We run handling trials in research laboratories, where an arm must work in and around bench apparatus. We need a seven-axis jointed robot arm that can swing its elbow past an obstacle while the tool stays still.

1. Carry 10 kg, centred 50 mm in front of the tool flange, anywhere in reach and for hours on end.
2. Reach at least 1,000 mm from shoulder centre to flange, stretched out. With the tool pointing straight down and the flange 100 mm above the table, reach 750 mm from the base's turning axis.
3. Movement each way: base 160°, upper arm down to level in front and behind, elbow 120°, wrist bend 100°, tool roll 220°.
4. Speed: base and shoulder 50°/s, elbow 100°/s, wrist 300°/s.
5. Repeat a position within ±0.2 mm.
6. Mass at most 40 kg, so that two people can lift it onto a table.
7. The fixed base stays inside a 300 mm circle, mating plugs aside. The table has four M12 threads on a 160 mm square, and two 8 mm pins at (58, -80) and (-58, 80) mm from its centre.
8. Tools fit ISO 9409-1-50-4-M6 and plug into an M12 socket with eight contacts (24 V, 2 A).
9. Our controller stays. It feeds three-phase motors from a 140 V link, 6 A peak on four axes and 3 A on three, and reads two resolvers an axis. It connects through two bayonet receptacles, shell size 22.
10. No cables of the arm's own outside, where they could snag. Closed against dust and drips, indoors, behind a guard.
11. On loss of power the loaded arm stays where it is. If control fails, the base must not wind up its cables.
12. 60 arms a year, at a works cost of about EUR 28,000.
13. The maker is a small machine builder. Tooling for the whole arm may cost EUR 40,000, and one fitter builds and wires each arm.

---

**What 10 kg at full stretch asks**

I take 450 mm from shoulder to elbow, 480 mm from elbow to wrist and 200 mm from wrist to flange: 1,130 mm in all. The worst hold is the arm level and straight. The payload alone asks 10 × 9.81 × 1.18 = 116 Nm of the shoulder, and the arm's own weight brings that to an estimated 244 Nm. The elbow sees about 115 Nm and the wrist about 29 Nm. These must be held for hours, so they set the continuous torque and not the peak.

**Seven axes that meet in two points**

Six axes would place the tool, but each tool position would then fix the elbow. The seventh is a roll in the upper arm. The order is roll, pitch, roll, pitch, roll, pitch, roll. Axes 1 to 3 cross at the shoulder and 5 to 7 at the wrist, so the elbow can swing about the line between those points.

Motors in the base with belts would lighten the arm, but seven belt paths, the longest through six moving joints, are more than one fitter should set up. Each joint gets its own drive.

**One cheek instead of a fork**

A fork needs a second cheek and bearing behind each pitch drive. At the shoulder that cheek would stand beyond the drum's cap, 92 mm from the arm's centre line, and widen the arm. The gear's crossed-roller bearing takes tilting load, so one L-shaped bracket on the output is enough. It leads back to the centre line, and the axes still cross. The price is a cheek that bends and twists, so the shoulder and elbow brackets have ribs under their covers.

**Three sizes of drive for seven joints**

Strain-wave gears have next to no backlash and leave a hollow centre. The flexspline is held and the circular spline turns, so a 100:1 gear gives 101:1.

- Axes 1 and 2: size 32, 4.2 Nm motor. At 70% efficiency, 0.7 × 101 × 4.2 = 297 Nm; the gear's mean limit caps it at 281 Nm, against 244. A 50:1 gear, at 80%, would give 0.8 × 51 × 4.2 = 171 Nm and fail.
- Axes 3 and 4: size 25, 2 Nm motor, capped at 140 Nm against 115.
- Axes 5 to 7: size 17 at 50:1, 0.8 Nm motor. 0.8 × 51 × 0.8 = 32.6 Nm, rated at 32, against 29. Here 100:1 would need 5,050 rpm for 300°/s; 50:1 needs 2,550.

Up to the gears' repeated peaks (433, 204 and 44 Nm), 189, 89 and 15 Nm remain for acceleration. Spring-applied brakes on the rotors hold 4 × 101 = 404 Nm, 182 Nm and 46 Nm.

Each drive is a cartridge: turned 6061 motor housing, shield, rear cup and output plate, a ground C45 hollow shaft, an aluminium cable tube and an acetal bush. Drives of one size share all their made pieces, so the shop turns 120 or 180 of each a year instead of 60. That serves the cost aim.

**Fifteen cables through the middle**

Each axis has a power and a signal cable, and the tool has one more. Thirteen pass the first joint's 26 mm bore and fill about a third of it. The cable tube turns with the output and shields them from the fast shaft. They are tied before and after each joint that they pass. Coils in the foot and links, bows behind the pitch drives and loops under the covers spread the twist. A passive junction board behind each drive takes the plugs; the earth runs through a post on the rear cup and not across the board.

**Castings, and what they ask of the shape**

Foot, column, two arm tubes, three housings and three brackets are sand cast in A356-T6, then machined. Die-casting tools for ten such pieces would break the tooling budget, and milling these hollow shapes from blocks would waste metal and machine time. Sand casting asks for draft of about 1.5° and general walls of 4 to 5 mm. Large fillets, 16 mm at the shoulder and 8 mm at the elbow, spread bending where the housings' flanks meet their necks.

The drums' caps are spun from 3003 sheet and the side covers thermoformed in ABS: one simple form each. Turned 6061 hubs join the roll outputs to the housings. Four 5 mm radial dowels carry each neck's torque and bending; their holes are reamed through housing and hub as a pair.

**A base stop that still leaves 177°**

A fixed post would need a buffer on each flank, which costs range both ways. Instead, a narrow steel tooth on the shoulder's neck meets another on a slide behind the column. Each is 2.6° wide, so they meet at 180 - 2.6 = 177.4° each way. The slide runs on an 8 mm rod between two polyurethane springs. With its motor cut, the loaded arm at full speed brings an estimated 17 J, which a spring takes with about 5 kN. At 97 mm radius that is 485 Nm, under the gear's 841 Nm limit for a stop. Elbow and wrist have small buffers.

**Building and reaching it again**

The fitter builds each drive on the bench, pushes it into its link from behind and screws it from the front. The arm then grows from the base upward, with the cables threaded plug by plug at each joint. A pin or a two-pin gauge sets each zero. Caps and covers go on last, so the pitch drives' boards stay within reach for service. To reach the board of a roll drive above the base, its link must come off. Changing a drive means drawing back the cables that pass it.

**Check against the brief**

1. Payload: the torque is enough by calculation, but the wrist's 3 Nm spare rests on estimated weights, so the hand must be weighed before release. Heating over hours, and the tilting load on the gears' bearings, are to be tested.
2. Reach: met. 1,130 mm stretched; about 910 mm with the tool down and the flange 100 mm above the table, with the upper arm at its 91° limit.
3. Movement: met. Base ±177°, shoulder ±91°, elbow ±137°, wrist ±120°, tool roll ±255°.
4. Speed: rated at 57, 114 and 360°/s, above the 50, 100 and 300 asked; whether the 140 V link drives 10 kg that fast is to be tested.
5. Repeatability: to be tested.
6. Mass: missed. I estimate about 44 kg before cables; the gears, motors and castings that hold 10 kg at full stretch are the reason. Before release, at least 4 kg, the cables' own weight and what the large castings' thicker walls add must come out of them, for which I see no cheap way, or the buyer must agree to a heavier arm and a hoist in place of two people.
7. Base: met. The foot's corners lie in a 256 mm circle, and bolts and pins match the table.
8. Tool: met. Threads, pin hole and recess are to the standard, and the M12 socket is beside the hand. The socket doesn't turn with the flange, so the tool's own lead needs slack for the roll. Tools wider than 68 mm need the flange's locating peg taken off.
9. Controller: the receptacles and two resolvers an axis are met; motor currents are to be tested.
10. Cables: met, as all fifteen run inside. Sealing by O-rings, gaskets and foam tape is to be tested. The joints pinch near the ends of travel, so the guard is needed.
11. Power loss: the brakes hold about 1.6 times the load by calculation; how far the arm sinks before they close is to be tested. Base overrun: the stop is too weak if the motor still drives into it, as 433 Nm over the spring's 8 mm adds 433 × 8 / 97 = 36 J to the 17 J. It needs a switch ahead of it that cuts the motor without the controller, and then a test before release.
12. Cost: not costed; suppliers' prices must be summed against the EUR 28,000 before release. Shared drives, sand castings, spun caps and formed covers serve it.
13. Tooling and labour: not costed; patterns and forms must be priced against the EUR 40,000, and one fitter's hours worked out for 60 arms a year. Simple patterns and forms, and bench-built drives, serve them.

Weak spots still open: the shoulder and the roll joints above the base have no mechanical stop and rely on the controller. If that fails, the arm can strike the table or wind up its cables, so they need stops, or limit switches that cut the motors without it. The cables twist to an estimated 354° a metre against a rating of 360°, too close for an estimate: their free lengths must be measured, and lengthened if short. They stay wear parts. 
The gravest one: the large castings come near their limits in an emergency stop, by estimate, and a break would drop the arm and its load. Before release their walls must be thickened where the stress is highest, which adds mass, and must pass a load test. The model doesn't have these thicker walls yet, nor the mass savings that point 6 asks for.

design.py (build123d, millimetres) builds the pieces and their assembly, and ends with product, the parts list, where each made piece names the folder of its shop programs. Its other words: bodies: what moves as one, the first standing still; joins: how the copies of a body hold; joints: a tree, each at 0 in the pose drawn; stops: copies that meet at the end of a range; couples: gears, screws, belts and cables; cables: drawn only; order: each copy with the way it comes from, and how far; show: about six seconds of the product at work; stands: false if it is held, hung or bolted down; mounted: what a wall, door or bench holds; carries: the load of its use; yearly: how many are made in a year; spec: the ratings, loads, sizes and flows of such a product; drives: what moves each axis; tools: tool points with their payload; unit: two parts of one bought reducer or screw. Part 1 of 3:

FILE: design.py
"""Seven-axis arm for 10 kg: four roll and three pitch joints, each with a hollow-shaft servo drive."""
import math
from dataclasses import dataclass

from build123d import *


# ---------------------------------------------------------------- links and pose
SHOULDER_HEIGHT, UPPER_ARM, FOREARM, HAND = 435, 450, 480, 200
POSE = (135, 32, 12, -104, -6, -77, 0)  # degrees from upright, axes 1 to 7
BASE_ZERO = -90  # axis 1 has its zero square to the connectors
RANGE = (177, 91, 174, 137, 255, 120, 255)
SPEED = (57, 57, 114, 114, 360, 360, 360)  # degrees a second

# ---------------------------------------------------------------- shop sizes
LEAD = 0.5  # lead-in chamfer
SLIP = 0.03  # off a spigot that slides into its H7 bore
CLOSE = 0.01  # the same where it must run true, H7/h6
LINK_SLIP = 0.1  # the same where a link is centred, H7/e7
BOND = 0.04  # play of a bonded seat
TIGHT = 0.1  # over a plastic bush that is pressed in
LIP, BEAD = 0.3, 0.15  # a seal's lip is smaller than its shaft, and rubber larger than its hole, by so much a side
GASKET, SEATED = 1, 0.8  # a flat gasket, free and a fifth squeezed
DRIVEN = 0.01  # a key or a pull dowel is so much over its seat
JOURNAL = 0.012  # over the bore of a ball bearing or a wave generator, k5
DRAFT, CAST_FILLET = 1.5, 2  # the castings' walls lean, so that they leave the sand
PITCH = {3: 0.5, 4: 0.7, 5: 0.8, 6: 1}
CLEAR = {3: 3.4, 4: 4.5, 5: 5.5, 6: 6.6, 12: 13.5}
HEAD = {3: 5.5, 4: 7, 5: 8.5, 6: 10}  # ISO 4762
KEY = {3: 2.5, 4: 3, 5: 4, 6: 5}
COUNTERBORE = {3: 6.5, 4: 8, 5: 10}
SUNK_HEAD = {3: 6.72, 4: 8.96, 5: 11.2}  # ISO 10642
BUTTON_HEAD = {3: (5.7, 1.65), 4: (7.6, 2.2)}  # ISO 7380
SINK = 0.3  # countersunk heads lie so far under the face
DOWN, UP = (Align.CENTER, Align.CENTER, Align.MAX), (Align.CENTER, Align.CENTER, Align.MIN)

# ---------------------------------------------------------------- drives
MOUNT_BOLTS, OUT_BOLTS = 12, 16  # in a gear's fixed ring, and in its output
HOLD_AT, DOWEL_AT = 180 / MOUNT_BOLTS, 180 / OUT_BOLTS  # holding screws and dowel sit between the bolts
MASTER_AT = 3 * HOLD_AT  # the fixed ring's dowel; on axes 2, 4, 6 and 7 a pin through the next link into its hole sets the zero
MASTER_ROOM = 1  # that hole is a radial slot, so much longer than wide: the gear's seat centres the drive, and the dowel only clocks it
PILOT = 3  # depth of the recess that takes an output plate
GEAR_SEAT = 4  # depth of the recess that takes a gear
GEAR_PILOT = 3  # height of the pilot that centres a motor in its gear
PROUD = 2  # a gear's output stands so far out of its wall
SEAL_WIDTH = 4
WAVE_HUB, WAVE_RECESS = 3, 2.5  # behind a wave generator's cam, and in its front for the retaining ring
KEY_SINK, TAB_DEEP = 1, 0.7  # depth of a key's seat in the hollow shaft, and of the resolver's groove in the cable tube
TAB_PLAY = 0.1  # off that resolver's tab: 0.7 degrees at most, and it only tells which turn of 3.6 or 7 degrees the motor is in
RING_THICK, RING_HIGH, RING_GAP, RING_GROOVE, RING_DEEP = 0.8, 2, 12, 0.9, 0.5  # snap rings, their gap in degrees, and their grooves
SHIELD_FLANGE, SHIELD_STEP, CUP_FLANGE, CUP_SCREWS_AT = 2.5, 1.5, 3, 45
WAVE_WASHER, WAVE_FREE = 0.8, 1.6  # fitted and free height: the squeeze is twice what the stack of lengths scatters
BRAKE_VOLTS, BRAKE_HOLD, BRAKE_OHMS = 24, 7, 40  # a brake is released by the first for 0.2 s, and held open by the second
MOTOR_WALL, AIR_GAP = 6, 0.5
ROTOR_RIM, ROTOR_HUB, ROTOR_WEB = 7, 3, 5  # a large rotor's magnets and their iron stand on a web
PLATE_BOSS, PLATE_SPIGOT, TUBE_MOUTH = 5, 1.5, 1
BUSH_PLAY, BUSH_FLANGE, BUSH_LIP, BUSH_FLARE = 0.25, 37, 2.8, 2.5  # the cables slide over its lip, and the board traps its flange
BOARD_D, BOARD_BORE, BOARD_THICK, BOARD_CIRCLE = 65, 34, 1.6, 46
BOARD_SCREWS_AT = (36, 154, 270)  # uneven, so that the board fits one way only
SPACER_D, SPACER_HIGH = 6, 3
EARTH_POST_AT, EARTH_POST_HIGH, EARTH_POST_HOLE = 12, 8, 7  # the post stands on the rear cup, and passes the board without touching it
LUG_THICK, LUG_LONG, LUG_BARREL, LUG_TURN, TOOTHED_THICK = 0.8, 11, 3, -36, 0.4  # the lug points outward, past the motor's socket
SOCKET_R, SOCKET_HIGH = 30.5, 2  # where the plugs enter the junction board
SOCKETS = {"power": -58, "signal": -124, "motor": -17, "brake": 64, "motor resolver": 124, "output resolver": 92, "thermistor": 190}  # degrees on the board
LEAD_HOLE = {"motor": 6, "thermistor": 4}  # in the motor housing
GROMMETS = {"motor": (4, 5.5), "thermistor": (2.5, 5.5)}  # bore and length
SLOT_AT, SLOT_WIDE = 90, 8  # the rear cup's slot is open to its mouth, so that the cup passes the leads
SLOT_LEADS = {"brake": 2.5, "motor resolver": -2.5, "output resolver": 0}  # side by side in it
OUTLET_HIGH, OUTLET_LONG = 2, 3  # where the lead leaves a resolver; this block clocks it in the slot
BUNDLE_HIGH, TIE_AHEAD, TIE_WIDE, SADDLE_FLOOR = 12, 6, 4, 4.5  # the cables lie in two layers; a saddle's tie stands ahead of its screw


@dataclass
class Drive:
    """One size of drive. Its axis is z, the output looks along +z, and the gear's output face is z = 0."""
    name: str
    size: int  # of the strain wave gear
    reduction: int
    efficiency: float
    gear_d: float
    gear_long: float
    gear_circle: float
    gear_pilot: float
    out_d: float
    out_long: float
    out_circle: float
    spline_d: float
    screw: int
    mount_screw: int  # lengths of the screws in the outer ring, the output and the motor flange
    out_screw: int
    hold_screw: int
    wave_long: float
    shaft_d: float
    shaft_bore: float
    nose_d: float  # where the output plate's seal runs on the shaft
    nose_seal_d: float
    key: int
    key_long: tuple  # under the wave generator, under brake hub and resolver
    bearing: str
    bearing_d: float
    bearing_wide: float
    seal_d: float
    out_seal_d: float
    flange: float
    stator_d: float
    stator_bore: float
    stack: float
    end_turn: float  # of coils that are each wound on one tooth
    brake_d: float
    brake_long: float
    resolver_d: tuple  # on the rotor shaft, on the cable tube
    resolver_gap: tuple  # diameters of their air gaps
    resolver_long: float
    cup_d: float
    cup_floor: float
    tube_d: float
    tube_bore: float
    plate: float
    floor: float  # of the link under the output screws
    cord: float  # of the O-rings
    motor_nm: float  # for long, shut and uncooled: 16 kPa at the air gap
    brake_nm: float
    mean_nm: float  # the gear's limits: mean, repeated peak, and in an emergency stop
    peak_nm: float
    stop_nm: float
    cable: float  # diameters of the power cable and of the motor's lead
    lead: float
    saddle: tuple  # on a pitch drive's cup: width of the bundle, height of the base

    def __post_init__(self):
        self.ratio = self.reduction + 1  # the flexspline is held
        self.rated_nm = min(int(self.efficiency * self.ratio * self.motor_nm), self.mean_nm)
        self.wall = self.out_long - PROUD
        self.wave_z = -2.5
        self.wave_back = self.wave_z - self.wave_long - WAVE_HUB
        self.wave_ring = self.wave_z - WAVE_RECESS
        self.nose_seal_z = SEAL_WIDTH - PLATE_SPIGOT
        self.nose_z, self.tube_z = self.nose_seal_z + 0.5, self.nose_seal_z + 1
        self.web_z = -self.gear_long - 1.5
        self.bearing_z = self.web_z + self.bearing_wide
        self.seal_z = self.bearing_z + 1.5
        self.stack_z = self.web_z - 0.5 - self.end_turn
        self.stack_back = self.stack_z - self.stack
        self.shield_z = self.stack_back - self.end_turn - 1
        self.brake_z = self.shield_z - self.bearing_wide - 2
        self.hub_z = self.brake_z - 1
        self.cup_z = self.brake_z + SHIELD_STEP
        self.motor_back = self.cup_z + SHIELD_FLANGE
        self.brake_back = self.brake_z - self.brake_long
        self.resolver_z = (self.brake_back - 1, self.brake_back - 3.5 - self.resolver_long)
        self.resolver_back = tuple(z - self.resolver_long for z in self.resolver_z)
        self.bush_z = self.resolver_back[1] - 1.5
        self.back = self.bush_z - self.cup_floor
        self.seat_d = self.shaft_d - 2
        self.key_z = ((self.wave_ring + self.wave_back) / 2, self.resolver_back[0] + 1 + self.key_long[1] / 2)
        self.shaft_grooves = ((self.seat_d, self.wave_ring + RING_GROOVE), (self.shaft_d, self.bearing_z + RING_GROOVE),
                              (self.seat_d, self.resolver_back[0]))  # the diameter that each is cut in, and its front flank
        self.rotor_bore = self.shaft_d + 2
        self.motor_d = self.stator_d + 2 * MOTOR_WALL
        self.motor_circle = self.stator_d + MOTOR_WALL
        self.brake_circle = self.brake_d - 7
        self.tube_body, self.bush_d = self.tube_d + 1, self.tube_d + 3
        self.boss_d = self.nose_seal_d + 6
        self.dowel_long, self.ring_dowel = 4 * self.screw, 2 * self.screw + 2  # in the gear's output, in its fixed ring
        self.dowel_hole = self.screw + 0.5  # blind, so that the dowel is shut in
        self.rings = (self.spline_d + 3 + (self.size > 17) * 2, self.gear_pilot + 3)  # bores of the O-rings, front and back
        self.slot_floor, self.slot_end = self.resolver_d[1] / 2 - 1, self.resolver_z[1] - 1 - OUTLET_LONG
        outlets = [(d / 2 + OUTLET_HIGH, z - 1 - OUTLET_LONG / 2, self.cup_d / 2) for d, z in zip(self.resolver_d, self.resolver_z)]
        self.leads = {**dict.fromkeys(LEAD_HOLE, (self.stator_d / 2 - 2, self.stack_back - self.lead / 2 - 0.25, self.motor_d / 2)),
                      "brake": (self.brake_d / 2, self.brake_back + 4, self.brake_d / 2 + 2.5),
                      "motor resolver": outlets[0], "output resolver": outlets[1]}  # r and z where each begins, and the wall that it passes


LARGE = Drive("Large", size=32, reduction=100, efficiency=0.7, gear_d=142, gear_long=42, gear_circle=132, gear_pilot=112, out_d=110, out_long=14, out_circle=100, spline_d=81,
              screw=5, mount_screw=45, out_screw=20, hold_screw=20, wave_long=14,
              shaft_d=40, shaft_bore=31, nose_d=35, nose_seal_d=42, key=3, key_long=(12, 20),
              bearing="6708", bearing_d=50, bearing_wide=6, seal_d=50, out_seal_d=118, flange=11,
              stator_d=110, stator_bore=80, stack=27, end_turn=3.5, brake_d=90, brake_long=16,
              resolver_d=(66, 58), resolver_gap=(47, 40), resolver_long=8, cup_d=80, cup_floor=5,
              tube_d=29, tube_bore=26, plate=4, floor=8, cord=1.5,
              motor_nm=4.2, brake_nm=4, mean_nm=281, peak_nm=433, stop_nm=841, cable=5, lead=3.5, saddle=(25, 8))
MEDIUM = Drive("Medium", size=25, reduction=100, efficiency=0.7, gear_d=110, gear_long=34, gear_circle=102, gear_pilot=86, out_d=85, out_long=11, out_circle=77, spline_d=62,
               screw=4, mount_screw=35, out_screw=20, hold_screw=16, wave_long=11,
               shaft_d=35, shaft_bore=27, nose_d=32, nose_seal_d=42, key=3, key_long=(10, 20),
               bearing="6707", bearing_d=44, bearing_wide=5, seal_d=45, out_seal_d=91, flange=8,
               stator_d=82, stator_bore=60, stack=23, end_turn=3, brake_d=72, brake_long=15,
               resolver_d=(58, 52), resolver_gap=(42, 35), resolver_long=8, cup_d=68, cup_floor=5,
               tube_d=25, tube_bore=22, plate=4, floor=7, cord=1.5,
               motor_nm=2, brake_nm=1.8, mean_nm=140, peak_nm=204, stop_nm=369, cable=4.5, lead=3, saddle=(18, 5))
SMALL = Drive("Small", size=17, reduction=50, efficiency=0.8, gear_d=80, gear_long=26.5, gear_circle=74, gear_pilot=61, out_d=60, out_long=9, out_circle=54, spline_d=43,
              screw=3, mount_screw=30, out_screw=16, hold_screw=16, wave_long=8,
              shaft_d=25, shaft_bore=19, nose_d=22, nose_seal_d=28, key=2, key_long=(6, 16),
              bearing="6705", bearing_d=32, bearing_wide=4, seal_d=32, out_seal_d=66, flange=9,
              stator_d=56, stator_bore=40, stack=21, end_turn=3, brake_d=50, brake_long=12.5,
              resolver_d=(45, 40), resolver_gap=(31, 25), resolver_long=7, cup_d=55, cup_floor=3,
              tube_d=17, tube_bore=14, plate=3, floor=6, cord=1,
              motor_nm=0.8, brake_nm=0.9, mean_nm=34, peak_nm=44, stop_nm=91, cable=3.8, lead=2.5, saddle=(13, 4.5))
DRIVES = (LARGE, LARGE, MEDIUM, MEDIUM, SMALL, SMALL, SMALL)  # axes 1 to 7

# ---------------------------------------------------------------- pitch joints
CAP_THICK, CAP_SEAT = 1.5, 12
CAP_PLAY, CAP_GAP = 0.35, 0.6  # round a spun cap's seat, and behind its rim
CAP_CORD, CAP_GLAND, CAP_GROOVE, CAP_LAND = 2.5, 2, 3.2, 1.5  # the O-ring under a cap, a fifth squeezed, and its groove
CAP_LEAD, CAP_LEAD_ANGLE = 0.6, 18  # the cap's mouth opens by more than that squeeze, and rides up on the greased ring (ISO 3601-2)
COVER_DRAFT, COVER_GAP, FOAM, FOAM_WIDE = 3, 1.35, 2, 3  # a cover leans off its tool, and stands on foam tape
NECK_DOWELS, NECK_DOWEL, NECK_DOWEL_LONG = 4, 5, 12  # radial dowels carry a neck's torque and bending; housing and hub are reamed for them as a pair
HUB_RIM, NECK_CORD, NECK_REBATE = 3.5, 1.5, 2  # an O-ring in a rebate of the hub's rim seals against the neck's ceiling, a quarter squeezed
ZERO_PLUG = 5  # length of the plug that shuts the zero pin's hole in a cheek
GAUGE_PIN, GAUGE_DEEP = 4, 6  # a hole each side of a roll joint's seam takes the two pins of the gauge that sets its zero
BUFFER_D, BUFFER_HIGH, BUFFER_STEM = 12, 2, 5
WINDOW_CORNER = 4.5  # an end mill rounds the windows' corners
TOP_FLANGE = 15  # depth of the bolt ring in a bracket
SPIGOT = 4  # length of a tube's spigot
LINK_SCREW = 4
CLAMP_WINDOW, CLAMP_SCREWS, CLAMP_WIDE, CLAMP_BASE = (18, BUNDLE_HIGH), 28, 8, 3  # the saddle that holds the cables under a cover
FOOT_WINDOW, FOOT_CLAMP_SCREWS = (25, BUNDLE_HIGH), 35  # the one in the foot


@dataclass
class Pitch:
    """A pitch joint about y, with its cover toward -y. The housing stands on the roll drive below (-z); the bracket carries the next link (+z)."""
    name: str
    drive: Drive
    wall: float
    # housing
    radius: float
    boss: float  # radius on the gear's side
    front: float
    back: float
    sides: tuple
    foot: float  # half width where the flanks meet the neck
    neck_d: float
    neck_top: float
    neck_bottom: float
    neck_screws: int
    neck_screw: int  # length
    windows: tuple  # degrees round the neck
    window_wide: float
    window_high: float
    cap_end: float
    cap_corner: float
    # bracket
    cheek: float  # radius
    cheek_half: float
    cheek_end: float
    cheek_corner: float
    skirt: float
    rim: float
    block: float  # half width
    root: tuple  # the block's underside, (r, z) from the axis outward
    top: float
    pilot_d: float
    link_circle: float
    link_screws: int
    way: tuple  # the cables' window in the cheek: its width and its upper edge
    bundle_y: float  # where the cables run under the cover
    clamp_z: float
    # cover
    cover_face: float
    cover_thick: float  # drawn from 3 mm sheet
    cover_corner: float
    cover_screw: int
    cover_screws: tuple
    cap_screw_at: float = 45  # degrees from level, to each of four; the block leaves them free
    buffer: tuple = ()  # r and z where the block would meet the link below, and the lean of its face there
    flank_fillet: float = 0  # cast, where the housing's flanks stand on its neck
    cheek_thick: float = 6  # between the ribs under the cover
    skirt_corner: float = 0  # cast, where the skirt's inside runs into the block

    def __post_init__(self):
        s = self.drive
        self.gear_y = self.front - PROUD
        self.plate_y = self.gear_y - s.plate
        self.inner = self.plate_y + PILOT
        self.seat_y = self.plate_y - s.floor
        self.floor_y = min(self.inner - self.cheek_thick, -self.block) if self.rim < self.seat_y else self.rim
        self.parting = max(-self.block, self.inner - 3) if self.rim < self.seat_y else -self.block
        self.hub_d = self.neck_d - 2 * self.wall
        self.ceiling = self.neck_top - 4
        self.neck_ring_d, self.neck_ring_z = self.hub_d - 2 * NECK_REBATE, self.ceiling - 0.75 * NECK_CORD  # the rebate's wall and floor
        self.tube_top = self.neck_bottom - 1
        self.roll_z = self.tube_top + PROUD
        self.screw_z = self.neck_bottom + 4.5 + s.screw / 2
        self.window_z = (self.ceiling - 1.5 - self.window_high, self.ceiling - 1.5)
        self.room = self.radius - CAP_THICK - self.wall
        self.cap_seat_r = self.radius - CAP_THICK - CAP_PLAY
        self.cap_deep = self.cap_end - self.back - CAP_GAP
        self.cap_screw_y = self.back + CAP_SEAT / 3
        self.cap_screws = (self.cap_screw_at, 180 - self.cap_screw_at, 180 + self.cap_screw_at, -self.cap_screw_at)
        self.cap_ring_r = self.radius - CAP_THICK - CAP_GLAND
        self.cap_ring_y = self.back + CAP_SEAT - CAP_LAND - CAP_GROOVE / 2
        self.dowels_at = steps(NECK_DOWELS, 1.5 * 360 / self.neck_screws)
        self.gauge_at = 90 + 180 / self.neck_screws
        self.clamp_y = self.bundle_y + CLAMP_WINDOW[1] / 2 + CLAMP_BASE


def steps(number, start=0):
    return [start + 360 * k / number for k in range(number)]


def mirrored(*spots):
    return tuple(dict.fromkeys((side * x, z) for x, z in spots for side in (1, -1)))


SHOULDER = Pitch("Shoulder", LARGE, wall=5, radius=85, boss=80, front=-65, back=62, sides=(-50, 56), foot=56,
                 neck_d=160, neck_top=-112, neck_bottom=-166, neck_screws=12, neck_screw=12, windows=(0, 90, 180, 270), window_wide=88, window_high=27,
                 cap_end=92, cap_corner=18, cap_screw_at=25, flank_fillet=16,
                 cheek=91, cheek_half=82, cheek_end=146, cheek_corner=16, skirt=-53, skirt_corner=30, rim=-82, block=75, root=((0, 91), (75, 101)), top=158,
                 pilot_d=128, link_circle=142, link_screws=12, way=(38, 134), bundle_y=-94, clamp_z=76,
                 cover_face=-105, cover_thick=2.6, cover_corner=14, cover_screw=4, cover_screws=mirrored((70, -10), (66, 58), (61, 125)))
ELBOW = Pitch("Elbow", MEDIUM, wall=4.5, radius=66, boss=66, front=-67, back=50, sides=(-47, 47), foot=47,
              neck_d=134, neck_top=-78, neck_bottom=-115, neck_screws=8, neck_screw=12, windows=(0, 180), window_wide=76, window_high=18,
              cap_end=75, cap_corner=9, flank_fillet=8,
              cheek=74, cheek_half=70, cheek_end=172, cheek_corner=12, cheek_thick=8, skirt=-70, rim=-84, block=73, root=((0, 124), (27, 131), (73, 180)), top=192,
              pilot_d=124, link_circle=138, link_screws=8, way=(33, 164), bundle_y=-92, clamp_z=85,
              cover_face=-105, cover_thick=2.6, cover_corner=10, cover_screw=4, cover_screws=mirrored((55, -16), (56, 60), (53, 154)),
              buffer=(58, 164, 133.2))
WRIST = Pitch("Wrist", SMALL, wall=4, radius=52, boss=52, front=-48, back=43, sides=(-40, 40), foot=38,
              neck_d=112, neck_top=-99, neck_bottom=-128, neck_screws=8, neck_screw=10, windows=(0, 180), window_wide=64, window_high=12,
              cap_end=76, cap_corner=20,
              cheek=60, cheek_half=69, cheek_end=90, cheek_corner=6, skirt=-50, rim=-59, block=55, root=((0, 59), (55, 82)), top=164,
              pilot_d=88, link_circle=96, link_screws=6, way=(36, 81), bundle_y=-68, clamp_z=49,
              cover_face=-79, cover_thick=2.75, cover_corner=7, cover_screw=3, cover_screws=mirrored((0, -52), (52, 0), (56, 38), (59, 70), (32, 82)),
              buffer=(55, 98, 90))
PITCHES = (SHOULDER, ELBOW, WRIST)
POST_D, RIB_X, RIB_WIDE, PAD_LONG = 10, 30, 8, 38
CROWN, CROWN_HALF, CROWN_END, CROWN_ROOT = 46, 43, 75, 2  # the raised middle of the wrist cover: radius, half width, straight end, fillet
RELIEF_WIDE, RELIEF_HIGH, RELIEF_DEEP, RELIEF_Z = 32, 14, 5, 67  # the mouth of the wrist's cable window is milled open, where the cables bend into it
WRIST_FOAM = 1.7  # under the wrist cover's flange the tape lies in a groove, so far from the edge
VENT_AT, VENT_Y, VENT_SCREW = 70, -33, 4  # a screw in the wrist's drum shuts a port for purge air
COLUMN_VENT, UPPER_VENT, FORE_VENT = (-15, 48), (140, 50), (150, 63)  # each tube has one too: degrees round it, and how far under its top
VENT_RIB_HIGH, VENT_RIB_WIDE, VENT_RIB_ROOT = 3, 8, 20  # the elbow's buffers sweep over the upper arm's vent screw: it is countersunk, and a rib inside carries its thread

# ---------------------------------------------------------------- base, tubes and hand
BASE_D, FOOT_HIGH, COLLAR_TOP, COLLAR_ROUND = 184, 66, 106, 4
FOOT_SIDE, FOOT_THICK, FOOT_CORNER, FOOT_BOLTS, FOOT_RING, SPOT_FACE = 190, 14, 15, 160, 11, 2
FOOT_PIN, FOOT_PINS = 8, ((58, -80), (-58, 80))  # a round and a diamond pin locate the foot on the table
BASE_PILOT, BASE_CIRCLE, BASE_SCREWS, BASE_RING, FOOT_MOUTH = 146, 158, 8, 12, 122
FLOOR_D, FLOOR_THICK, FLOOR_SEAT, FLOOR_PLAY = 182, 5, 6.2, 1  # the plate that shuts the sole lies in a recess so deep, clear of the table
FLOOR_CIRCLE, FLOOR_SCREWS, FLOOR_BOSS, FLOOR_BOSS_TOP = 164, 8, 12, 20
FOOT_TIE = 16  # x of the saddle on that plate, which takes the cables' pull
EARTH_AT, EARTH_R = -15, 85.5
PANEL_X, PANEL_Z, PANEL_WIDE, PANEL_HIGH, PANEL_THICK = 97, 42, 125, 42, 6  # the connector plate
PANEL_THREAD, PANEL_CORNER, RECESS_CORNER = 10.5, 4, 7
PANEL_SCREWS, PANEL_RECESS, PANEL_WINDOW = (115, 30), (105, 36, 10), (92, 30, 26)  # width, height and depth behind it
PLUG_APART, PLUG_HOLE = 67, 35.5  # 25 stay free between the plugs' rings
PLUG_BARREL, PLUG_FLANGE, PLUG_THICK, PLUG_SCREWS = 34.9, 39.7, 1.8, 31.75  # MIL-DTL-38999 series II, shell size 22
# The stop of axis 1: a dog on the shoulder's neck meets a slide, which lies on a rod between two polyurethane springs behind the column
STOP_AT, STOP_HIGH, STOP_FACE, STOP_WEB, STOP_EAR, STOP_GAP = 105, 24, 111, 8, 12, 69  # the bracket: its place in degrees, and the room between its ears
STOP_ROD, STOP_ROD_LONG, STOP_ROD_R = 8, 90, 101
ROD_SCREW, ROD_SCREW_LONG = 4, 5  # a set screw in each ear holds the rod
SLIDE_LONG, SLIDE_PLAY, SLIDE_BORE = 20, 0.2, 8.1  # its back runs on the bracket's web
SPRING_D, SPRING_BORE, SPRING_LONG = 20, 8.5, 25  # ISO 10069-1
DOG_R, DOG_LONG, DOG_HIGH, DOG_CORNER = 106, 38, 14, 2.5
DOG_GAP, DOG_TOOTH, DOG_ANGLE = 4, 3.5, 2.6  # between dog and slide, and each tooth's height and degrees: they meet at 177.4 each way
TOOTH_R, TOOTH_ROOT = (89, 105), 0.5
DOG_SCREW, DOG_SCREWS, DOG_SCREW_Z, DOG_THREAD = 5, 20, -6.5, 10  # two screws hold the dog, and two the bracket
DOG_DOWEL, DOG_DOWEL_LONG, DOG_DOWEL_DEEP = 6, 16, 10  # a dowel between them takes the blow
COLUMN_WALL, TUBE_WALL = 4.5, 4
UPPER_COLLAR, FORE_COLLAR, FORE_ROOT_D = 16, 12, 130
NOSE_D, NOSE_END, NOSE_RECESS = 110, 197, 105
FLANGE_D, FLANGE_THICK = 103, 12
TOOL_CIRCLE, TOOL_PILOT, TOOL_PILOT_DEEP, TOOL_PIN = 50, 31.5, 6, 6  # ISO 9409-1-50-4-M6
FLANGE_BOLTS = OUT_BOLTS // 2  # the flange takes every second thread of the output
TOOL_TURN = 3 * 180 / FLANGE_BOLTS  # the tool's holes sit between these screws
PEG_D, PEG_LONG, PEG_R, PEG_AT = 16, 24, 42, -5
PEG_PILOT, PEG_PILOT_LONG, PEG_SCREW = 10, 4, 5  # it is screwed on, and comes off for a tool that is wider than 68
BOX_AT, BOX_R, BOX_TAIL, BOX_TAIL_Z, BOX_DEEP = (-40, 156), 35, 19, 96, 24
BOX_WALL, BOX_FLOOR, LID_THICK = 8, 3, 4
LID_BOSS_D, LID_BOSS = 50, 3
PORT_AT, PORT_THREAD, PORT_HEAD = (2, 117), 12, 17  # a screw plug in the hand's spare port
BOX_SCREWS, BOX_HOLE, LID_CIRCLE = ((-38, 130), (-38, 143)), (-38, 114), 61

# ---------------------------------------------------------------- frames
LINK = [Location()]
for rise, angle, turns in zip((SHOULDER_HEIGHT, 0, UPPER_ARM, 0, FOREARM, 0, HAND), (BASE_ZERO + POSE[0], *POSE[1:]), "zyzyzyz"):
    LINK.append(LINK[-1] * Pos(0, 0, rise) * (Rot(0, 0, angle) if turns == "z" else Rot(0, angle, 0)))
HAND_GEAR_Z = HAND - FLANGE_THICK - SMALL.plate
BASE_TURN = 90  # drive 1 has its sockets toward the connectors
FIXED = [Pos(0, 0, SHOULDER_HEIGHT + SHOULDER.roll_z) * Rot(0, 0, BASE_TURN), LINK[1] * Pos(0, SHOULDER.gear_y, 0) * Rot(90, 0, 0),
         LINK[2] * Pos(0, 0, UPPER_ARM + ELBOW.roll_z), LINK[3] * Pos(0, ELBOW.gear_y, 0) * Rot(90, 0, 0),
         LINK[4] * Pos(0, 0, FOREARM + WRIST.roll_z), LINK[5] * Pos(0, WRIST.gear_y, 0) * Rot(90, 0, 0),
         LINK[6] * Pos(0, 0, HAND_GEAR_Z)]  # each drive's housing
OUTPUT = [LINK[1] * Pos(0, 0, SHOULDER.roll_z), LINK[2] * Pos(0, SHOULDER.gear_y, 0) * Rot(90, 0, 0),
          LINK[3] * Pos(0, 0, ELBOW.roll_z), LINK[4] * Pos(0, ELBOW.gear_y, 0) * Rot(90, 0, 0),
          LINK[5] * Pos(0, 0, WRIST.roll_z), LINK[6] * Pos(0, WRIST.gear_y, 0) * Rot(90, 0, 0),
          LINK[7] * Pos(0, 0, HAND_GEAR_Z - HAND)]  # each drive's output
FLIP = Rot(0, 180, 0)
SIDE = Rot(90, 0, 0)  # turns +z to -y


# ---------------------------------------------------------------- sketches and features
def polar(r, degrees):
    return r * math.cos(math.radians(degrees)), r * math.sin(math.radians(degrees))


def ring(circle, number, z=0, start=0, under=False):
    """Places on a bolt circle, looking up, or down if under."""
    return [Pos(*polar(circle / 2, start + 360 * k / number), z) * (FLIP if under else Location()) for k in range(number)]


def spokes(radius, z, angles):
    """Places on a cylinder, looking outward."""
    return [Rot(0, 0, a) * Pos(radius, 0, z) * Rot(0, 90, 0) for a in angles]


def chamfered(points):
    """An outline of (r, z) or (r, z, chamfer), with its chamfers drawn out."""
    out = []
    for before, here, after in zip(points[-1:] + points[:-1], points, points[1:] + points[:1]):
        if len(here) == 2:
            out.append(here)
            continue
        for other in (before, after):
            share = here[2] / math.dist(here[:2], other[:2])
            out.append((here[0] + (other[0] - here[0]) * share, here[1] + (other[1] - here[1]) * share))
    return out


def section(points, plane=Plane.XZ):
    """The half section of a round piece."""
    with BuildSketch(plane) as sketch:
        Polygon(*chamfered(points), align=None)
    return sketch.sketch


def band(bore, outside, front, back, edge=0):
    """The half section of a plain ring."""
    corners = [(bore / 2, front), (outside / 2, front), (outside / 2, back), (bore / 2, back)]
    return section([(*c, edge) for c in corners] if edge else corners)


def across(y):
    """The plane at y, square to a pitch axis and looking toward the cover."""
    return Plane.XZ.offset(-y)


def tombstone(y, radius, half, end, corner=0, centre=(0, 0)):
    """A circle whose tangents run to a straight end of twice half, at z = end."""
    angle = math.atan2(end, half) - math.copysign(math.acos(radius / math.hypot(half, end)), end)
    x, z = radius * math.cos(angle), radius * math.sin(angle)
    with BuildSketch(across(y).shift_origin((centre[0], y, centre[1]))) as sketch:
        with BuildLine():
            Polyline((x, z), (half, end), (-half, end), (-x, z))
            ThreePointArc((x, z), (0, -math.copysign(radius, end)), (-x, z))
        make_face()
        if corner:
            fillet([v for v in sketch.vertices() if abs(v.Y - end) < 0.01], corner)
    return sketch.sketch


def lean(length, degrees=DRAFT):
    return abs(length) * math.tan(math.radians(degrees))


def bore(d, depth, over=0):
    """over: how far above a curved face the cut begins."""
    with Locations((0, 0, over)):
        Cylinder(d / 2, depth + over, align=DOWN, mode=Mode.SUBTRACT)


def tapped(size, depth, over=0):
    """A blind thread, with the tap drill three pitches deeper."""
    bore(size, depth, over)
    bore(size - PITCH[size], depth + 3 * PITCH[size])


def counterbored(size, depth, head=None):
    bore(CLEAR[size], depth)
    bore(COUNTERBORE[size], head or size + 0.5)


def countersunk(size, depth):
    mouth = SUNK_HEAD[size] / 2 + SINK + LEAD
    bore(CLEAR[size], depth)
    with Locations((0, 0, LEAD)):
        Cone(size / 2, mouth, mouth - size / 2, align=DOWN, mode=Mode.SUBTRACT)


def recess(d, depth):
    """A bore with a lead-in."""
    bore(d, depth)
    Cone(d / 2, d / 2 + LEAD, LEAD, align=DOWN, mode=Mode.SUBTRACT)


def lead_place(s, lead):
    """Where a lead leaves a motor's housing: in line with its socket."""
    _, z, wall = s.leads[lead]
    return spokes(wall, z, [180 - SOCKETS[lead]])[0]


def board_place(s):
    return Pos(0, 0, s.back - SPACER_HIGH) * FLIP


def board_screws(z=0):
    return [Pos(*polar(BOARD_CIRCLE / 2, angle), z) for angle in BOARD_SCREWS_AT]


def earth_place(z=0):
    """On the board; x looks along the lug's barrel."""
    return ring(BOARD_CIRCLE, 1, z, EARTH_POST_AT)[0] * Rot(0, 0, LUG_TURN)


def cup_threads(s):
    return [board_place(s) * p for p in (*board_screws(-SPACER_HIGH), earth_place(-SPACER_HIGH))]


def saddle_place(s):
    """Opposite the slot; x looks toward the drive's back."""
    return spokes(s.cup_d / 2, s.resolver_z[1], [SLOT_AT + 180])[0]


def master_place(s, z, turn=0):
    return ring(s.gear_circle, 1, z, MASTER_AT + turn)


def master_slot(s, z, turn=0, frame=Location()):
    """The mouth of the slot for the fixed ring's dowel, on the wall that carries a drive."""
    with BuildSketch(Plane(frame * master_place(s, z, turn)[0])) as sketch:
        SlotCenterToCenter(MASTER_ROOM, s.screw + SLIP, rotation=MASTER_AT + turn)
    return sketch.sketch


def key_place(s, k):
    return spokes(s.seat_d / 2 - KEY_SINK, s.key_z[k], [0])[0]


def groove_along(floor, front, back, wide, angle=0):
    """The floor of a round-ended groove along a drive's axis; front and back are the centres of its ends."""
    with BuildSketch(Plane(spokes(floor, (front + back) / 2, [angle])[0])) as sketch:
        SlotCenterToCenter(front - back, wide)
    return sketch.sketch


def keyway(s, front, back):
    """In the bore of a hub on the rotor shaft."""
    with Locations((0, 0, front)):
        Box(s.seat_d / 2 - KEY_SINK + s.key + 0.1, s.key + DRIVEN + CLOSE, front - back, align=(Align.MIN, Align.CENTER, Align.MAX), mode=Mode.SUBTRACT)


def ring_seat(d, front):
    """The half section of a retaining ring's groove."""
    return band(d - 2 * RING_DEEP, d + 1, front, front - RING_GROOVE)


def circle_at(part, r, z):
    return [edge for edge in part.edges().filter_by(GeomType.CIRCLE) if abs(edge.radius - r) < 0.01 and abs(edge.arc_center.Z - z) < 0.01]


def gear_seat(s, face):
    """The bore of a wall that carries a gear, from its outer face inward: the output's passage, the seal's seat and the gear's recess."""
    under = face - s.wall
    return [(s.out_d / 2 + 0.5, face, LEAD), (s.out_d / 2 + 0.5, under + SEAL_WIDTH), (s.out_seal_d / 2, under + SEAL_WIDTH),
            (s.out_seal_d / 2, under, LEAD), ((s.gear_d + LINK_SLIP) / 2, under)]


# ---------------------------------------------------------------- made pieces of a drive
def motor_housing_section(s):
    face, nose, back = -s.gear_long, s.seal_z + SEAL_WIDTH + 0.5, s.motor_back
    boss, pilot, seat = s.bearing_d / 2 + 3.5, (s.gear_pilot - CLOSE) / 2, (s.stator_d + BOND) / 2
    race, lip = (s.bearing_d + BOND / 2) / 2, s.bearing_d / 2 - 1.5
    return [(s.seal_d / 2, nose, LEAD), (boss, nose, LEAD), (boss, face + GEAR_PILOT), (pilot, face + GEAR_PILOT, 0.3), (pilot, face),
            (s.gear_d / 2 - 0.25, face, LEAD), (s.gear_d / 2 - 0.25, face - s.flange, LEAD), (s.motor_d / 2, face - s.flange), (s.motor_d / 2, back, 0.3),
            (seat, back, 0.3), (seat, s.stack_z), (seat - 1, s.stack_z), (seat - 1, s.web_z),
            (race, s.web_z, 0.3), (race, s.bearing_z), (lip, s.bearing_z), (lip, s.seal_z), (s.seal_d / 2, s.seal_z)]


def motor_housing(s):
    with BuildPart() as part:
        revolve(section(motor_housing_section(s)), Axis.Z)
        with Locations(ring(s.gear_circle, MOUNT_BOLTS, -s.gear_long)):
            bore(s.screw, s.flange)
        with Locations(ring(s.gear_circle, 2, -s.gear_long, HOLD_AT)):
            bore(CLEAR[s.screw], s.flange)
        with Locations(ring(s.motor_circle, 4, s.motor_back, CUP_SCREWS_AT, under=True)):
            tapped(3, 8)
        for lead, hole in LEAD_HOLE.items():
            with Locations(lead_place(s, lead)):
                bore(hole, MOTOR_WALL + 1, 1)
    return part.part


def shield_section(s):
    spigot, step, floor = (s.stator_d + BOND - SLIP) / 2, (s.brake_d + 1 - SLIP) / 2, s.shield_z - s.bearing_wide - WAVE_WASHER
    lip = s.shaft_d / 2 + 1.5
    return [(s.bearing_d / 2, s.shield_z, 0.3), (spigot, s.shield_z, LEAD), (spigot, s.motor_back), (s.motor_d / 2, s.motor_back, 0.3),
            (s.motor_d / 2, s.cup_z, 0.3), (step, s.cup_z), (step, s.brake_z, 0.3), (lip, s.brake_z), (lip, floor), (s.bearing_d / 2, floor)]


def shield(s):
    with BuildPart() as part:
        revolve(section(shield_section(s)), Axis.Z)
        with Locations(ring(s.motor_circle, 4, s.motor_back, CUP_SCREWS_AT)):
            bore(CLEAR[3], SHIELD_FLANGE)
        with Locations(ring(s.brake_circle, 3, s.shield_z, 30)):
            countersunk(3, s.shield_z - s.brake_z)
    return part.part


def rotor_shaft_section(s):
    wave, journal, rotor = (s.seat_d + JOURNAL) / 2, (s.shaft_d + JOURNAL) / 2, (s.rotor_bore - BOND) / 2
    nose, seat, inside, end = s.nose_d / 2, (s.seat_d - CLOSE) / 2, s.shaft_bore / 2, s.resolver_back[0] - RING_GROOVE - 1
    return [(inside, s.nose_z), (nose, s.nose_z, LEAD), (nose, s.wave_z), (wave, s.wave_z, 0.3), (wave, s.wave_back), (journal, s.wave_back, 0.3), (journal, s.web_z),
            (rotor, s.web_z), (rotor, s.web_z - 1), (rotor + 1.5, s.web_z - 1), (rotor + 1.5, s.stack_z), (rotor, s.stack_z), (rotor, s.shield_z, 0.3),
            (journal, s.shield_z), (journal, s.hub_z, 0.3), (seat, s.hub_z), (seat, end, 0.3), (inside, end)]


def key_seats(s):
    return [(s.seat_d / 2 - KEY_SINK, z + (long - s.key) / 2, z - (long - s.key) / 2, s.key) for z, long in zip(s.key_z, s.key_long)]


def rotor_shaft(s):
    """Wave generator, brake hub and resolver are keyed to it. They, and the front bearing that locates it both ways, each lie between a shoulder
    and a retaining ring. It is bored true to its journals, and balanced with its magnets on."""
    with BuildPart() as part:
        revolve(section(rotor_shaft_section(s)), Axis.Z)
        for d, front in s.shaft_grooves:
            revolve(ring_seat(d, front), Axis.Z, mode=Mode.SUBTRACT)
        for seat in key_seats(s):
            extrude(groove_along(*seat), KEY_SINK + 0.5, mode=Mode.SUBTRACT)
    return part.part


def rear_cup_section(s):
    outside, inside = s.brake_d / 2 + 2.5, (s.brake_d + 1) / 2
    first, second, bush = *((d + BOND) / 2 for d in s.resolver_d), s.bush_d / 2
    step = [(outside, s.brake_back - 2.5, LEAD), (s.cup_d / 2, s.brake_back - 2.5)] if s.cup_d / 2 < outside else []
    return [(inside, s.cup_z, 0.3), (s.motor_d / 2, s.cup_z, 0.3), (s.motor_d / 2, s.cup_z - CUP_FLANGE, 0.3), (outside, s.cup_z - CUP_FLANGE), *step,
            (s.cup_d / 2, s.back, LEAD), (bush, s.back, 0.3), (bush, s.bush_z), (second - 1, s.bush_z), (second - 1, s.resolver_back[1]),
            (second, s.resolver_back[1]), (second, s.resolver_back[0], LEAD), (first, s.resolver_back[0]), (first, s.brake_back - 0.5, LEAD),
            (inside, s.brake_back - 0.5)]


def lead_slot(s):
    return s.slot_floor, s.cup_z + SLOT_WIDE / 2 + 1, s.slot_end, SLOT_WIDE, SLOT_AT


def rear_cup(s):
    with BuildPart() as part:
        revolve(section(rear_cup_section(s)), Axis.Z)
        with Locations(ring(s.motor_circle, 4, s.cup_z, CUP_SCREWS_AT)):
            bore(CLEAR[3], CUP_FLANGE)
        with Locations(cup_threads(s)):
            tapped(3, 6.2)
        with Locations(saddle_place(s)):
            bore(3, (s.cup_d - s.resolver_d[1]) / 2 + 0.5, 1)
        extrude(groove_along(*lead_slot(s)), s.motor_d / 2, mode=Mode.SUBTRACT)
    return part.part


def output_plate_section(s):
    rim, spigot, boss = (s.out_d - LINK_SLIP) / 2, (s.spline_d + 0.2 - LINK_SLIP) / 2, s.boss_d / 2
    seal, free = s.nose_seal_d / 2, s.nose_d / 2 + 1
    return [(s.tube_d / 2, s.plate + PLATE_BOSS), (boss, s.plate + PLATE_BOSS, LEAD), (boss, s.plate), (rim, s.plate, LEAD), (rim, 0, 0.3),
            (spigot, 0), (spigot, -PLATE_SPIGOT, 0.3), (seal, -PLATE_SPIGOT, LEAD), (seal, s.nose_seal_z), (free, s.nose_seal_z), (free, s.tube_z),
            (s.tube_d / 2, s.tube_z, 0.3)]


def output_plate(s):
    with BuildPart() as part:
        revolve(section(output_plate_section(s)), Axis.Z)
        with Locations(ring(s.out_circle, OUT_BOLTS, s.plate)):
            bore(CLEAR[s.screw], s.plate)
        with Locations(ring(s.out_circle, 1, s.plate, DOWEL_AT)):
            bore(s.screw + 0.2, s.plate)
    return part.part


def cable_tube_section(s):
    bonded, seat, body, inside = (s.tube_d - BOND) / 2, (s.tube_d - CLOSE) / 2, s.tube_body / 2, s.tube_bore / 2
    front, end = s.plate + PLATE_BOSS, s.back + 0.3
    return [(inside, front), (bonded, front, 0.3), (bonded, s.tube_z), (body, s.tube_z), (body, s.resolver_z[1]), (seat, s.resolver_z[1]),
            (seat, end, 0.3), (inside, end, 0.3)]


def tab_groove(s):
    return s.tube_d / 2 - TAB_DEEP, s.resolver_z[1], s.back - s.key, s.key


def cable_tube(s):
    """It turns with the output. The output resolver's tab lies in its groove, and a retaining ring holds that, so the drive comes apart."""
    with BuildPart() as part:
        revolve(section(cable_tube_section(s)), Axis.Z)
        fillet(circle_at(part, s.tube_bore / 2, s.plate + PLATE_BOSS), TUBE_MOUTH)
        revolve(ring_seat(s.tube_d, s.resolver_back[1]), Axis.Z, mode=Mode.SUBTRACT)
        extrude(groove_along(*tab_groove(s)), 2, mode=Mode.SUBTRACT)
    return part.part


def tube_bush_section(s):
    journal, seat, flange, mouth = (s.tube_d + BUSH_PLAY) / 2, (s.bush_d + TIGHT) / 2, BUSH_FLANGE / 2, s.tube_bore / 2
    return [(journal, s.bush_z, 0.3), (seat, s.bush_z, 0.3), (seat, s.back), (flange, s.back), (flange, s.back - BUSH_LIP), (mouth, s.back - BUSH_LIP),
            (mouth, s.back), (journal, s.back)]


def tube_bush(s):
    """It bears the cable tube, and its flared lip keeps the cables off the turning tube's edge."""
    with BuildPart() as part:
        revolve(section(tube_bush_section(s)), Axis.Z)
        fillet(circle_at(part, s.tube_bore / 2, s.back - BUSH_LIP), BUSH_FLARE)
    return part.part


def make_large_motor_housing(): return motor_housing(LARGE)
def make_medium_motor_housing(): return motor_housing(MEDIUM)
def make_small_motor_housing(): return motor_housing(SMALL)
def make_large_shield(): return shield(LARGE)
def make_medium_shield(): return shield(MEDIUM)
def make_small_shield(): return shield(SMALL)
def make_large_rotor_shaft(): return rotor_shaft(LARGE)
def make_medium_rotor_shaft(): return rotor_shaft(MEDIUM)
def make_small_rotor_shaft(): return rotor_shaft(SMALL)
def make_large_rear_cup(): return rear_cup(LARGE)
def make_medium_rear_cup(): return rear_cup(MEDIUM)
def make_small_rear_cup(): return rear_cup(SMALL)
def make_large_output_plate(): return output_plate(LARGE)
def make_medium_output_plate(): return output_plate(MEDIUM)
def make_small_output_plate(): return output_plate(SMALL)
def make_large_cable_tube(): return cable_tube(LARGE)
def make_medium_cable_tube(): return cable_tube(MEDIUM)
def make_small_cable_tube(): return cable_tube(SMALL)
def make_large_tube_bush(): return tube_bush(LARGE)
def make_medium_tube_bush(): return tube_bush(MEDIUM)
def make_small_tube_bush(): return tube_bush(SMALL)


def make_junction_board():
    with BuildPart() as part:
        with BuildSketch():
            Circle(BOARD_D / 2)
            Circle(BOARD_BORE / 2, mode=Mode.SUBTRACT)
            with Locations(board_screws()):
                Circle(1.6, mode=Mode.SUBTRACT)
            with Locations(earth_place()):
                Circle(EARTH_POST_HOLE / 2, mode=Mode.SUBTRACT)
        extrude(amount=BOARD_THICK)
    return part.part


# ---------------------------------------------------------------- bought parts of a drive
def roller_track(s, r):
    """The crossed rollers' track between a gear's rings, from front to back."""
    middle, half = -(s.out_long + s.gear_long - 4) / 2, s.screw / 2 + 0.5
    return [(r, middle + half), (r + half / 2, middle), (r, middle - half)]


def ring_groove(s, bore_d, z, way):
    """An O-ring's groove in the face at z, from the inside outward: a quarter of squeeze."""
    inside, outside, floor = bore_d / 2 - 0.1 * s.cord, bore_d / 2 + 1.3 * s.cord, z + way * 0.75 * s.cord
    return [(inside, z), (inside, floor), (outside, floor), (outside, z)]


def gear_ring(s):
    """The fixed part of a gear: the flexspline, and the outer ring of the crossed roller bearing."""
    back, inside, cup = -s.gear_long, s.out_d / 2 + 0.05, s.spline_d / 2
    with BuildPart() as part:
        revolve(section([(inside, -s.out_long), *roller_track(s, inside), (inside, back + 4), (cup, back + 4), (cup, -2), (cup - 0.6, -2),
                         (cup - 0.6, back + 3.4), (s.gear_pilot / 2, back + 3.4), (s.gear_pilot / 2, back, 0.3), *ring_groove(s, s.rings[1], back, 1),
                         (s.gear_d / 2, back, LEAD), (s.gear_d / 2, -s.out_long, LEAD)]), Axis.Z)
        with Locations(ring(s.gear_circle, MOUNT_BOLTS, -s.out_long)):
            bore(CLEAR[s.screw], s.gear_long)
        with Locations(ring(s.gear_circle, 2, back, HOLD_AT, under=True)):
            bore(s.screw, 2.5 * s.screw)
        with Locations(master_place(s, -s.out_long)):
            bore(s.screw, s.ring_dowel - s.screw)
    return part.part


def gear_output(s):
    """The turning part of a gear: the circular spline, and the inner ring of the crossed roller bearing."""
    back, outside, teeth, teeth_end = 4.5 - s.gear_long, s.out_d / 2, s.spline_d / 2 + 0.1, s.wave_z - s.wave_long
    with BuildPart() as part:
        revolve(section([(teeth, 0, LEAD), *ring_groove(s, s.rings[0], 0, -1), (outside, 0, LEAD), *roller_track(s, outside), (outside, back),
                         (teeth + 2, back), (teeth + 2, teeth_end), (teeth, teeth_end)]), Axis.Z)
        with Locations(ring(s.out_circle, OUT_BOLTS)):
            bore(s.screw, out_thread(s))
        with Locations(ring(s.out_circle, 1, 0, DOWEL_AT)):
            bore(s.screw + BOND, s.dowel_long - s.plate - s.screw)  # the dowel slides in, so that no press bears on the rollers
    return part.part


def out_thread(s):
    return s.out_screw - s.floor - s.plate + 1.5


def wave_generator(s):
    cam, inside, step = s.spline_d / 2 - 0.65, s.seat_d / 2, s.wave_z - s.wave_long
    hub, mouth = inside + s.key + 2, inside + RING_HIGH + 1
    with BuildPart() as part:
        revolve(section([(inside, s.wave_ring), (mouth, s.wave_ring), (mouth, s.wave_z), (cam, s.wave_z, LEAD), (cam, step, LEAD), (hub, step),
                         (hub, s.wave_back), (inside, s.wave_back, 0.3)]), Axis.Z)
        keyway(s, s.wave_ring, s.wave_back)
    return part.part


def stator(s):
    outside, inside = s.stator_d / 2, s.stator_bore / 2
    front, back = s.stack_z + s.end_turn, s.stack_back - s.end_turn
    with BuildPart() as part:
        revolve(section([(inside, s.stack_z), (inside + 2, s.stack_z), (inside + 2, front, 1.5), (outside - 2, front, 1.5), (outside - 2, s.stack_z),
                         (outside, s.stack_z, 0.3), (outside, s.stack_back), (outside - 2, s.stack_back), (outside - 2, back, 1.5),
                         (inside + 2, back, 1.5), (inside + 2, s.stack_back), (inside, s.stack_back)]), Axis.Z)
    return part.part

def plain_ring(bore_d, outside, front, back, edge=0.3):
    with BuildPart() as part:
        revolve(band(bore_d, outside, front, back, edge), Axis.Z)
    return part.part


def rotor(s):
    outside = s.stator_bore - 2 * AIR_GAP
    hub, rim, deep = s.rotor_bore + 2 * ROTOR_HUB, outside - 2 * ROTOR_RIM, (s.stack - ROTOR_WEB) / 2
    with BuildPart() as part:
        revolve(band(s.rotor_bore, outside, s.stack_z, s.stack_back, 0.3), Axis.Z)
        if s is LARGE:
            for front in (s.stack_z, s.stack_back + deep):
                revolve(band(hub, rim, front, front - deep), Axis.Z, mode=Mode.SUBTRACT)
    return part.part


def bearing_ring(s, outer):
    """One ring of a thin ball bearing that stands on z = 0; the balls go with the inner ring."""
    middle, wide, ball = (s.shaft_d + s.bearing_d) / 4 + (0.025 if outer else -0.025), s.bearing_wide, s.bearing_wide / 5
    seat = (s.bearing_d if outer else s.shaft_d) / 2
    with BuildPart() as part:
        revolve(section([(seat, 0, 0.3), (middle, 0), (middle, wide / 2 - ball), (middle + ball, wide / 2), (middle, wide / 2 + ball),
                         (middle, wide), (seat, wide, 0.3)]), Axis.Z)
    return part.part


def lip_seal(shaft, outside):
    """A shaft seal with its back on z = 0. Its open side looks up, and is turned toward the grease."""
    lip, case, top = shaft / 2, outside / 2 + BEAD, SEAL_WIDTH
    with BuildPart() as part:
        revolve(section([(lip + 0.6, 0), (case, 0, 0.3), (case, top, 0.3), (case - 1, top), (case - 1, 1.2), (lip + 1.4, 1.2),
                         (lip + 1, top - 0.6), (lip, top - 0.6), (lip - LIP, top - 1.2)]), Axis.Z)
    return part.part


def brake_disc_section(s, gap):
    hub, rim, front = s.seat_d / 2 + s.key + 0.5 + gap, s.brake_d / 2 - 6 + gap, s.brake_z - 2.5 + gap
    return [(hub, front), (rim, front), (rim, front - 2.5 - 2 * gap), (hub, front - 2.5 - 2 * gap)]


def brake(s):
    """Magnet, springs, armature and counter plate."""
    slot = brake_disc_section(s, 0.1)
    with BuildPart() as part:
        revolve(section([(slot[0][0], s.brake_z), *slot, (slot[0][0], s.brake_back), (s.brake_d / 2, s.brake_back, LEAD), (s.brake_d / 2, s.brake_z)]), Axis.Z)
        with Locations(ring(s.brake_circle, 3, s.brake_z, 30)):
            bore(3, 8)
    return part.part


def brake_disc(s):
    """With its hub."""
    disc, inside = brake_disc_section(s, 0), s.seat_d / 2
    with BuildPart() as part:
        revolve(section([(inside, s.hub_z, 0.3), (disc[0][0], s.hub_z), *disc, (disc[0][0], s.resolver_z[0]), (inside, s.resolver_z[0])]), Axis.Z)
        keyway(s, s.hub_z, s.resolver_z[0])
    return part.part


def resolver_stator(s, k):
    r, z, _ = s.leads[("motor resolver", "output resolver")[k]]
    with BuildPart() as part:
        revolve(band(s.resolver_gap[k] + 0.6, s.resolver_d[k], s.resolver_z[k], s.resolver_back[k], 0.3), Axis.Z)
        with Locations(spokes(r, z, [SLOT_AT])):
            Box(OUTLET_LONG, SLOT_WIDE - LINK_SLIP, OUTLET_HIGH + 0.7, align=DOWN)
    return part.part


def resolver_rotor(s, k):
    with BuildPart() as part:
        revolve(band((s.seat_d, s.tube_d)[k], s.resolver_gap[k], s.resolver_z[k], s.resolver_back[k], 0.1), Axis.Z)
        if k:
            with Locations((s.tube_d / 2 - TAB_DEEP + 0.1, 0, s.resolver_z[k])):
                Box(2, s.key - TAB_PLAY, s.resolver_long, align=(Align.MIN, Align.CENTER, Align.MAX))
        else:
            keyway(s, s.resolver_z[k], s.resolver_back[k])
    return part.part


def parallel_key(s, k):
    with BuildPart() as part:
        with BuildSketch():
            SlotOverall(s.key_long[k], s.key + DRIVEN)
        extrude(amount=s.key)
    return part.part


def retaining_ring(d):
    """Its gap lies opposite the key."""
    root = d - 2 * RING_DEEP
    with BuildPart() as part:
        revolve(band(root, root + 2 * RING_HIGH, RING_THICK, 0).rotate(Axis.Z, 180 + RING_GAP / 2), Axis.Z, 360 - RING_GAP)
    return part.part


def wave_washer(s):
    z = s.shield_z - s.bearing_wide
    return plain_ring((s.shaft_d + s.bearing_d) / 2 + 0.5, s.bearing_d - 0.6, z, z - WAVE_WASHER - 0.3, 0)


def earth_post():
    """Its shoulder bears on z = 0."""
    with BuildPart() as part:
        with BuildSketch():
            RegularPolygon(HEAD[3] / 2, 6, major_radius=False)
        extrude(amount=EARTH_POST_HIGH)
        Cylinder(1.5, 5, align=DOWN)
        with Locations((0, 0, EARTH_POST_HIGH)):
            bore(3, 6)
    return part.part


def earth_lug():
    with BuildPart() as part:
        with BuildSketch():
            Circle(HEAD[3] / 2)
            Rectangle(LUG_LONG, LUG_BARREL - 1, align=(Align.MIN, Align.CENTER))
            Circle(1.6, mode=Mode.SUBTRACT)
        extrude(amount=LUG_THICK)
        with Locations(Pos(LUG_LONG, 0, LUG_THICK - LUG_BARREL / 2 - 0.1) * Rot(0, 90, 0)):
            Cylinder(LUG_BARREL / 2, LUG_LONG / 2, align=DOWN)
    return part.part


def cable_saddle(s):
    """It stands on z = 0, with its screw on the axis."""
    wide, base = s.saddle
    with BuildPart() as part:
        with Locations((-TIE_AHEAD - TIE_WIDE / 2, 0)):
            Box(TIE_AHEAD + TIE_WIDE / 2 + 5, 10, base, align=(Align.MIN, Align.CENTER, Align.MIN))
        with BuildSketch(Plane.YZ.offset(-TIE_AHEAD)):
            with Locations((0, base + BUNDLE_HIGH / 2)):
                RectangleRounded(wide + 2, BUNDLE_HIGH + 2, 2)
                RectangleRounded(wide, BUNDLE_HIGH, 1, mode=Mode.SUBTRACT)
        extrude(amount=TIE_WIDE / 2, both=True)
        with Locations((0, 0, SADDLE_FLOOR)):
            countersunk(3, SADDLE_FLOOR)
        with Locations((0, 0, base + 0.1)):
            bore(SUNK_HEAD[3] + 2 * SINK, base + 0.1 - SADDLE_FLOOR)
    return part.part


def grommet(bore_d, hole, long):
    """Its head bears on z = 0."""
    with BuildPart() as part:
        revolve(section([(bore_d / 2, 1), (hole / 2 + 0.5, 1, 0.3), (hole / 2 + 0.5, 0), (hole / 2 + BEAD, 0), (hole / 2 + BEAD, -long, 0.3),
                         (bore_d / 2, -long)]), Axis.Z)
    return part.part


def lead_grommet(name):
    bore_d, long = GROMMETS[name]
    return grommet(bore_d, LEAD_HOLE[name], long)


def blanking_plug(hole, long):
    """Shuts a hole against dust and drips. Its head bears on z = 0."""
    shank = hole / 2 + BEAD
    with BuildPart() as part:
        revolve(section([(0, 1), (shank + 2, 1, 0.3), (shank + 2, 0), (shank, 0), (shank, -long, LEAD), (0, -long)]), Axis.Z)
    return part.part


def o_ring(bore_d, cord):
    with BuildPart() as part:
        Torus((bore_d + cord) / 2, cord / 2)
    return part.part


# ---------------------------------------------------------------- standard parts
def screw(size, length, head, key, socket):
    """head: its half section, from the shank outward."""
    top = head[-1][1]
    with BuildPart() as part:
        revolve(section([(0, -length), (size / 2, -length, 0.1 * size), *head, (0, top)]), Axis.Z)
        with BuildSketch(Plane.XY.offset(top)):
            RegularPolygon(key / 2, 6, major_radius=False)
        extrude(amount=-socket, mode=Mode.SUBTRACT)
    return part.part


def cap_screw(size, length):
    return screw(size, length, [(size / 2, 0), (HEAD[size] / 2, 0), (HEAD[size] / 2, size, 0.1 * size)], KEY[size], 0.55 * size)


def sunk_screw(size, length):
    return screw(size, length, [(size / 2, (size - SUNK_HEAD[size]) / 2), (SUNK_HEAD[size] / 2, 0)], size / 2 + 0.5, 0.44 * size)


def button_screw(size, length):
    d, high = BUTTON_HEAD[size]
    return screw(size, length, [(size / 2, 0), (d / 2, 0), (d / 2, 0.15 * high), (0.42 * d, 0.6 * high), (0.25 * d, high)], size / 2 + 0.5, 0.6 * high)


def set_screw(size, length):
    return screw(size, length, [(size / 2, 0, 0.1 * size)], size / 2, 0.4 * size)


def screw_plug():
    return screw(PORT_THREAD, 6, [(PORT_THREAD / 2, 0), (PORT_HEAD / 2, 0), (PORT_HEAD / 2, 3, 1)], 6, 4)


def buffer():
    """Its pad bears on z = 0."""
    stem = BUFFER_STEM / 2 + BEAD
    with BuildPart() as part:
        revolve(section([(0, BUFFER_HIGH), (BUFFER_D / 2, BUFFER_HIGH, LEAD), (BUFFER_D / 2, 0), (stem, 0), (stem, -6, LEAD), (0, -6)]), Axis.Z)
    return part.part


def dowel(d, length, thread=0):
    """thread: the size of a tapped hole in its top, to pull it by."""
    with BuildPart() as part:
        Cylinder(d / 2, length, align=UP)
        chamfer(part.edges().filter_by(GeomType.CIRCLE), 0.1 * d)
        if thread:
            with Locations((0, 0, length)):
                bore(thread, 2 * thread)
    return part.part


# ---------------------------------------------------------------- housings of the pitch joints
ALONG_Y = Plane(origin=(0, 0, 0), x_dir=(1, 0, 0), z_dir=(0, 0, 1))  # a half section (r, y) about a pitch axis


def drafted_plan(j, front, back):
    """Seen from above: the room between two faces that draw off the parting at x = 0."""
    wide = 2 * j.radius
    with BuildSketch() as sketch:
        Polygon((0, front), (wide, front + lean(wide)), (wide, back - lean(wide)), (0, back), (-wide, back - lean(wide)), (-wide, front + lean(wide)), align=None)
    return sketch.sketch


def flanks(j, inset=0):
    """The drum with its flanks, between the side faces."""
    with BuildPart() as part:
        extrude(tombstone(j.sides[1], j.radius - inset, j.foot - inset, j.neck_top - 1), j.sides[1] - j.sides[0], dir=(0, -1, 0))
        extrude(drafted_plan(j, j.sides[0] + inset, j.sides[1] - inset), 2 * j.radius + 50, both=True, mode=Mode.INTERSECT)
    return part.part


def flank_root(j):
    """The fillet round the foot of the flanks, which runs out at the neck's rim. It spreads the arm's bending from their corners."""
    with BuildPart() as part:
        add(flanks(j))
        with Locations((0, 0, j.neck_top - 0.5)):
            Cylinder(j.neck_d, 2, align=DOWN)
        split(bisect_by=Plane.YZ)
        ledge = part.faces().filter_by(Plane.XY).sort_by(Axis.Z)[-1]
        fillet([e for e in ledge.edges().filter_by(GeomType.LINE) if e.center().X > 1], j.flank_fillet)
        mirror(about=Plane.YZ)
        with Locations((0, 0, j.neck_top)):
            Cylinder(j.neck_d / 2, 2 * j.flank_fillet, align=UP, mode=Mode.INTERSECT)
    return part.part


def housing_outside(j):
    rise = j.neck_top + (j.neck_d / 2 - j.foot + 8) / 6
    with BuildPart() as part:
        add(flanks(j))
        revolve(section([(0, j.front), (j.boss, j.front), (j.boss, 0), (0, 0)], ALONG_Y), Axis.Y)
        revolve(section([(0, 0), (j.radius, 0), (j.radius, j.back), (0, j.back)], ALONG_Y), Axis.Y)
        revolve(section([(0, j.neck_bottom), (j.neck_d / 2, j.neck_bottom), (j.neck_d / 2, j.neck_top), (j.foot - 8, rise), (0, rise)]), Axis.Z)
        if j.flank_fillet:
            add(flank_root(j))
    return part.part


def housing_room(j):
    """What the core leaves hollow between the machined seats."""
    start, inside = j.front + j.drive.wall + GEAR_SEAT, min(j.boss - j.wall, j.room)
    with BuildPart() as part:
        add(flanks(j, j.wall))
        extrude(part.faces().sort_by(Axis.Z)[0], 8)
        revolve(section([(0, start), (inside, start), (inside, 0), (j.room, 0), (j.room, j.back + CAP_SEAT), (0, j.back + CAP_SEAT)], ALONG_Y), Axis.Y)
    return part.part
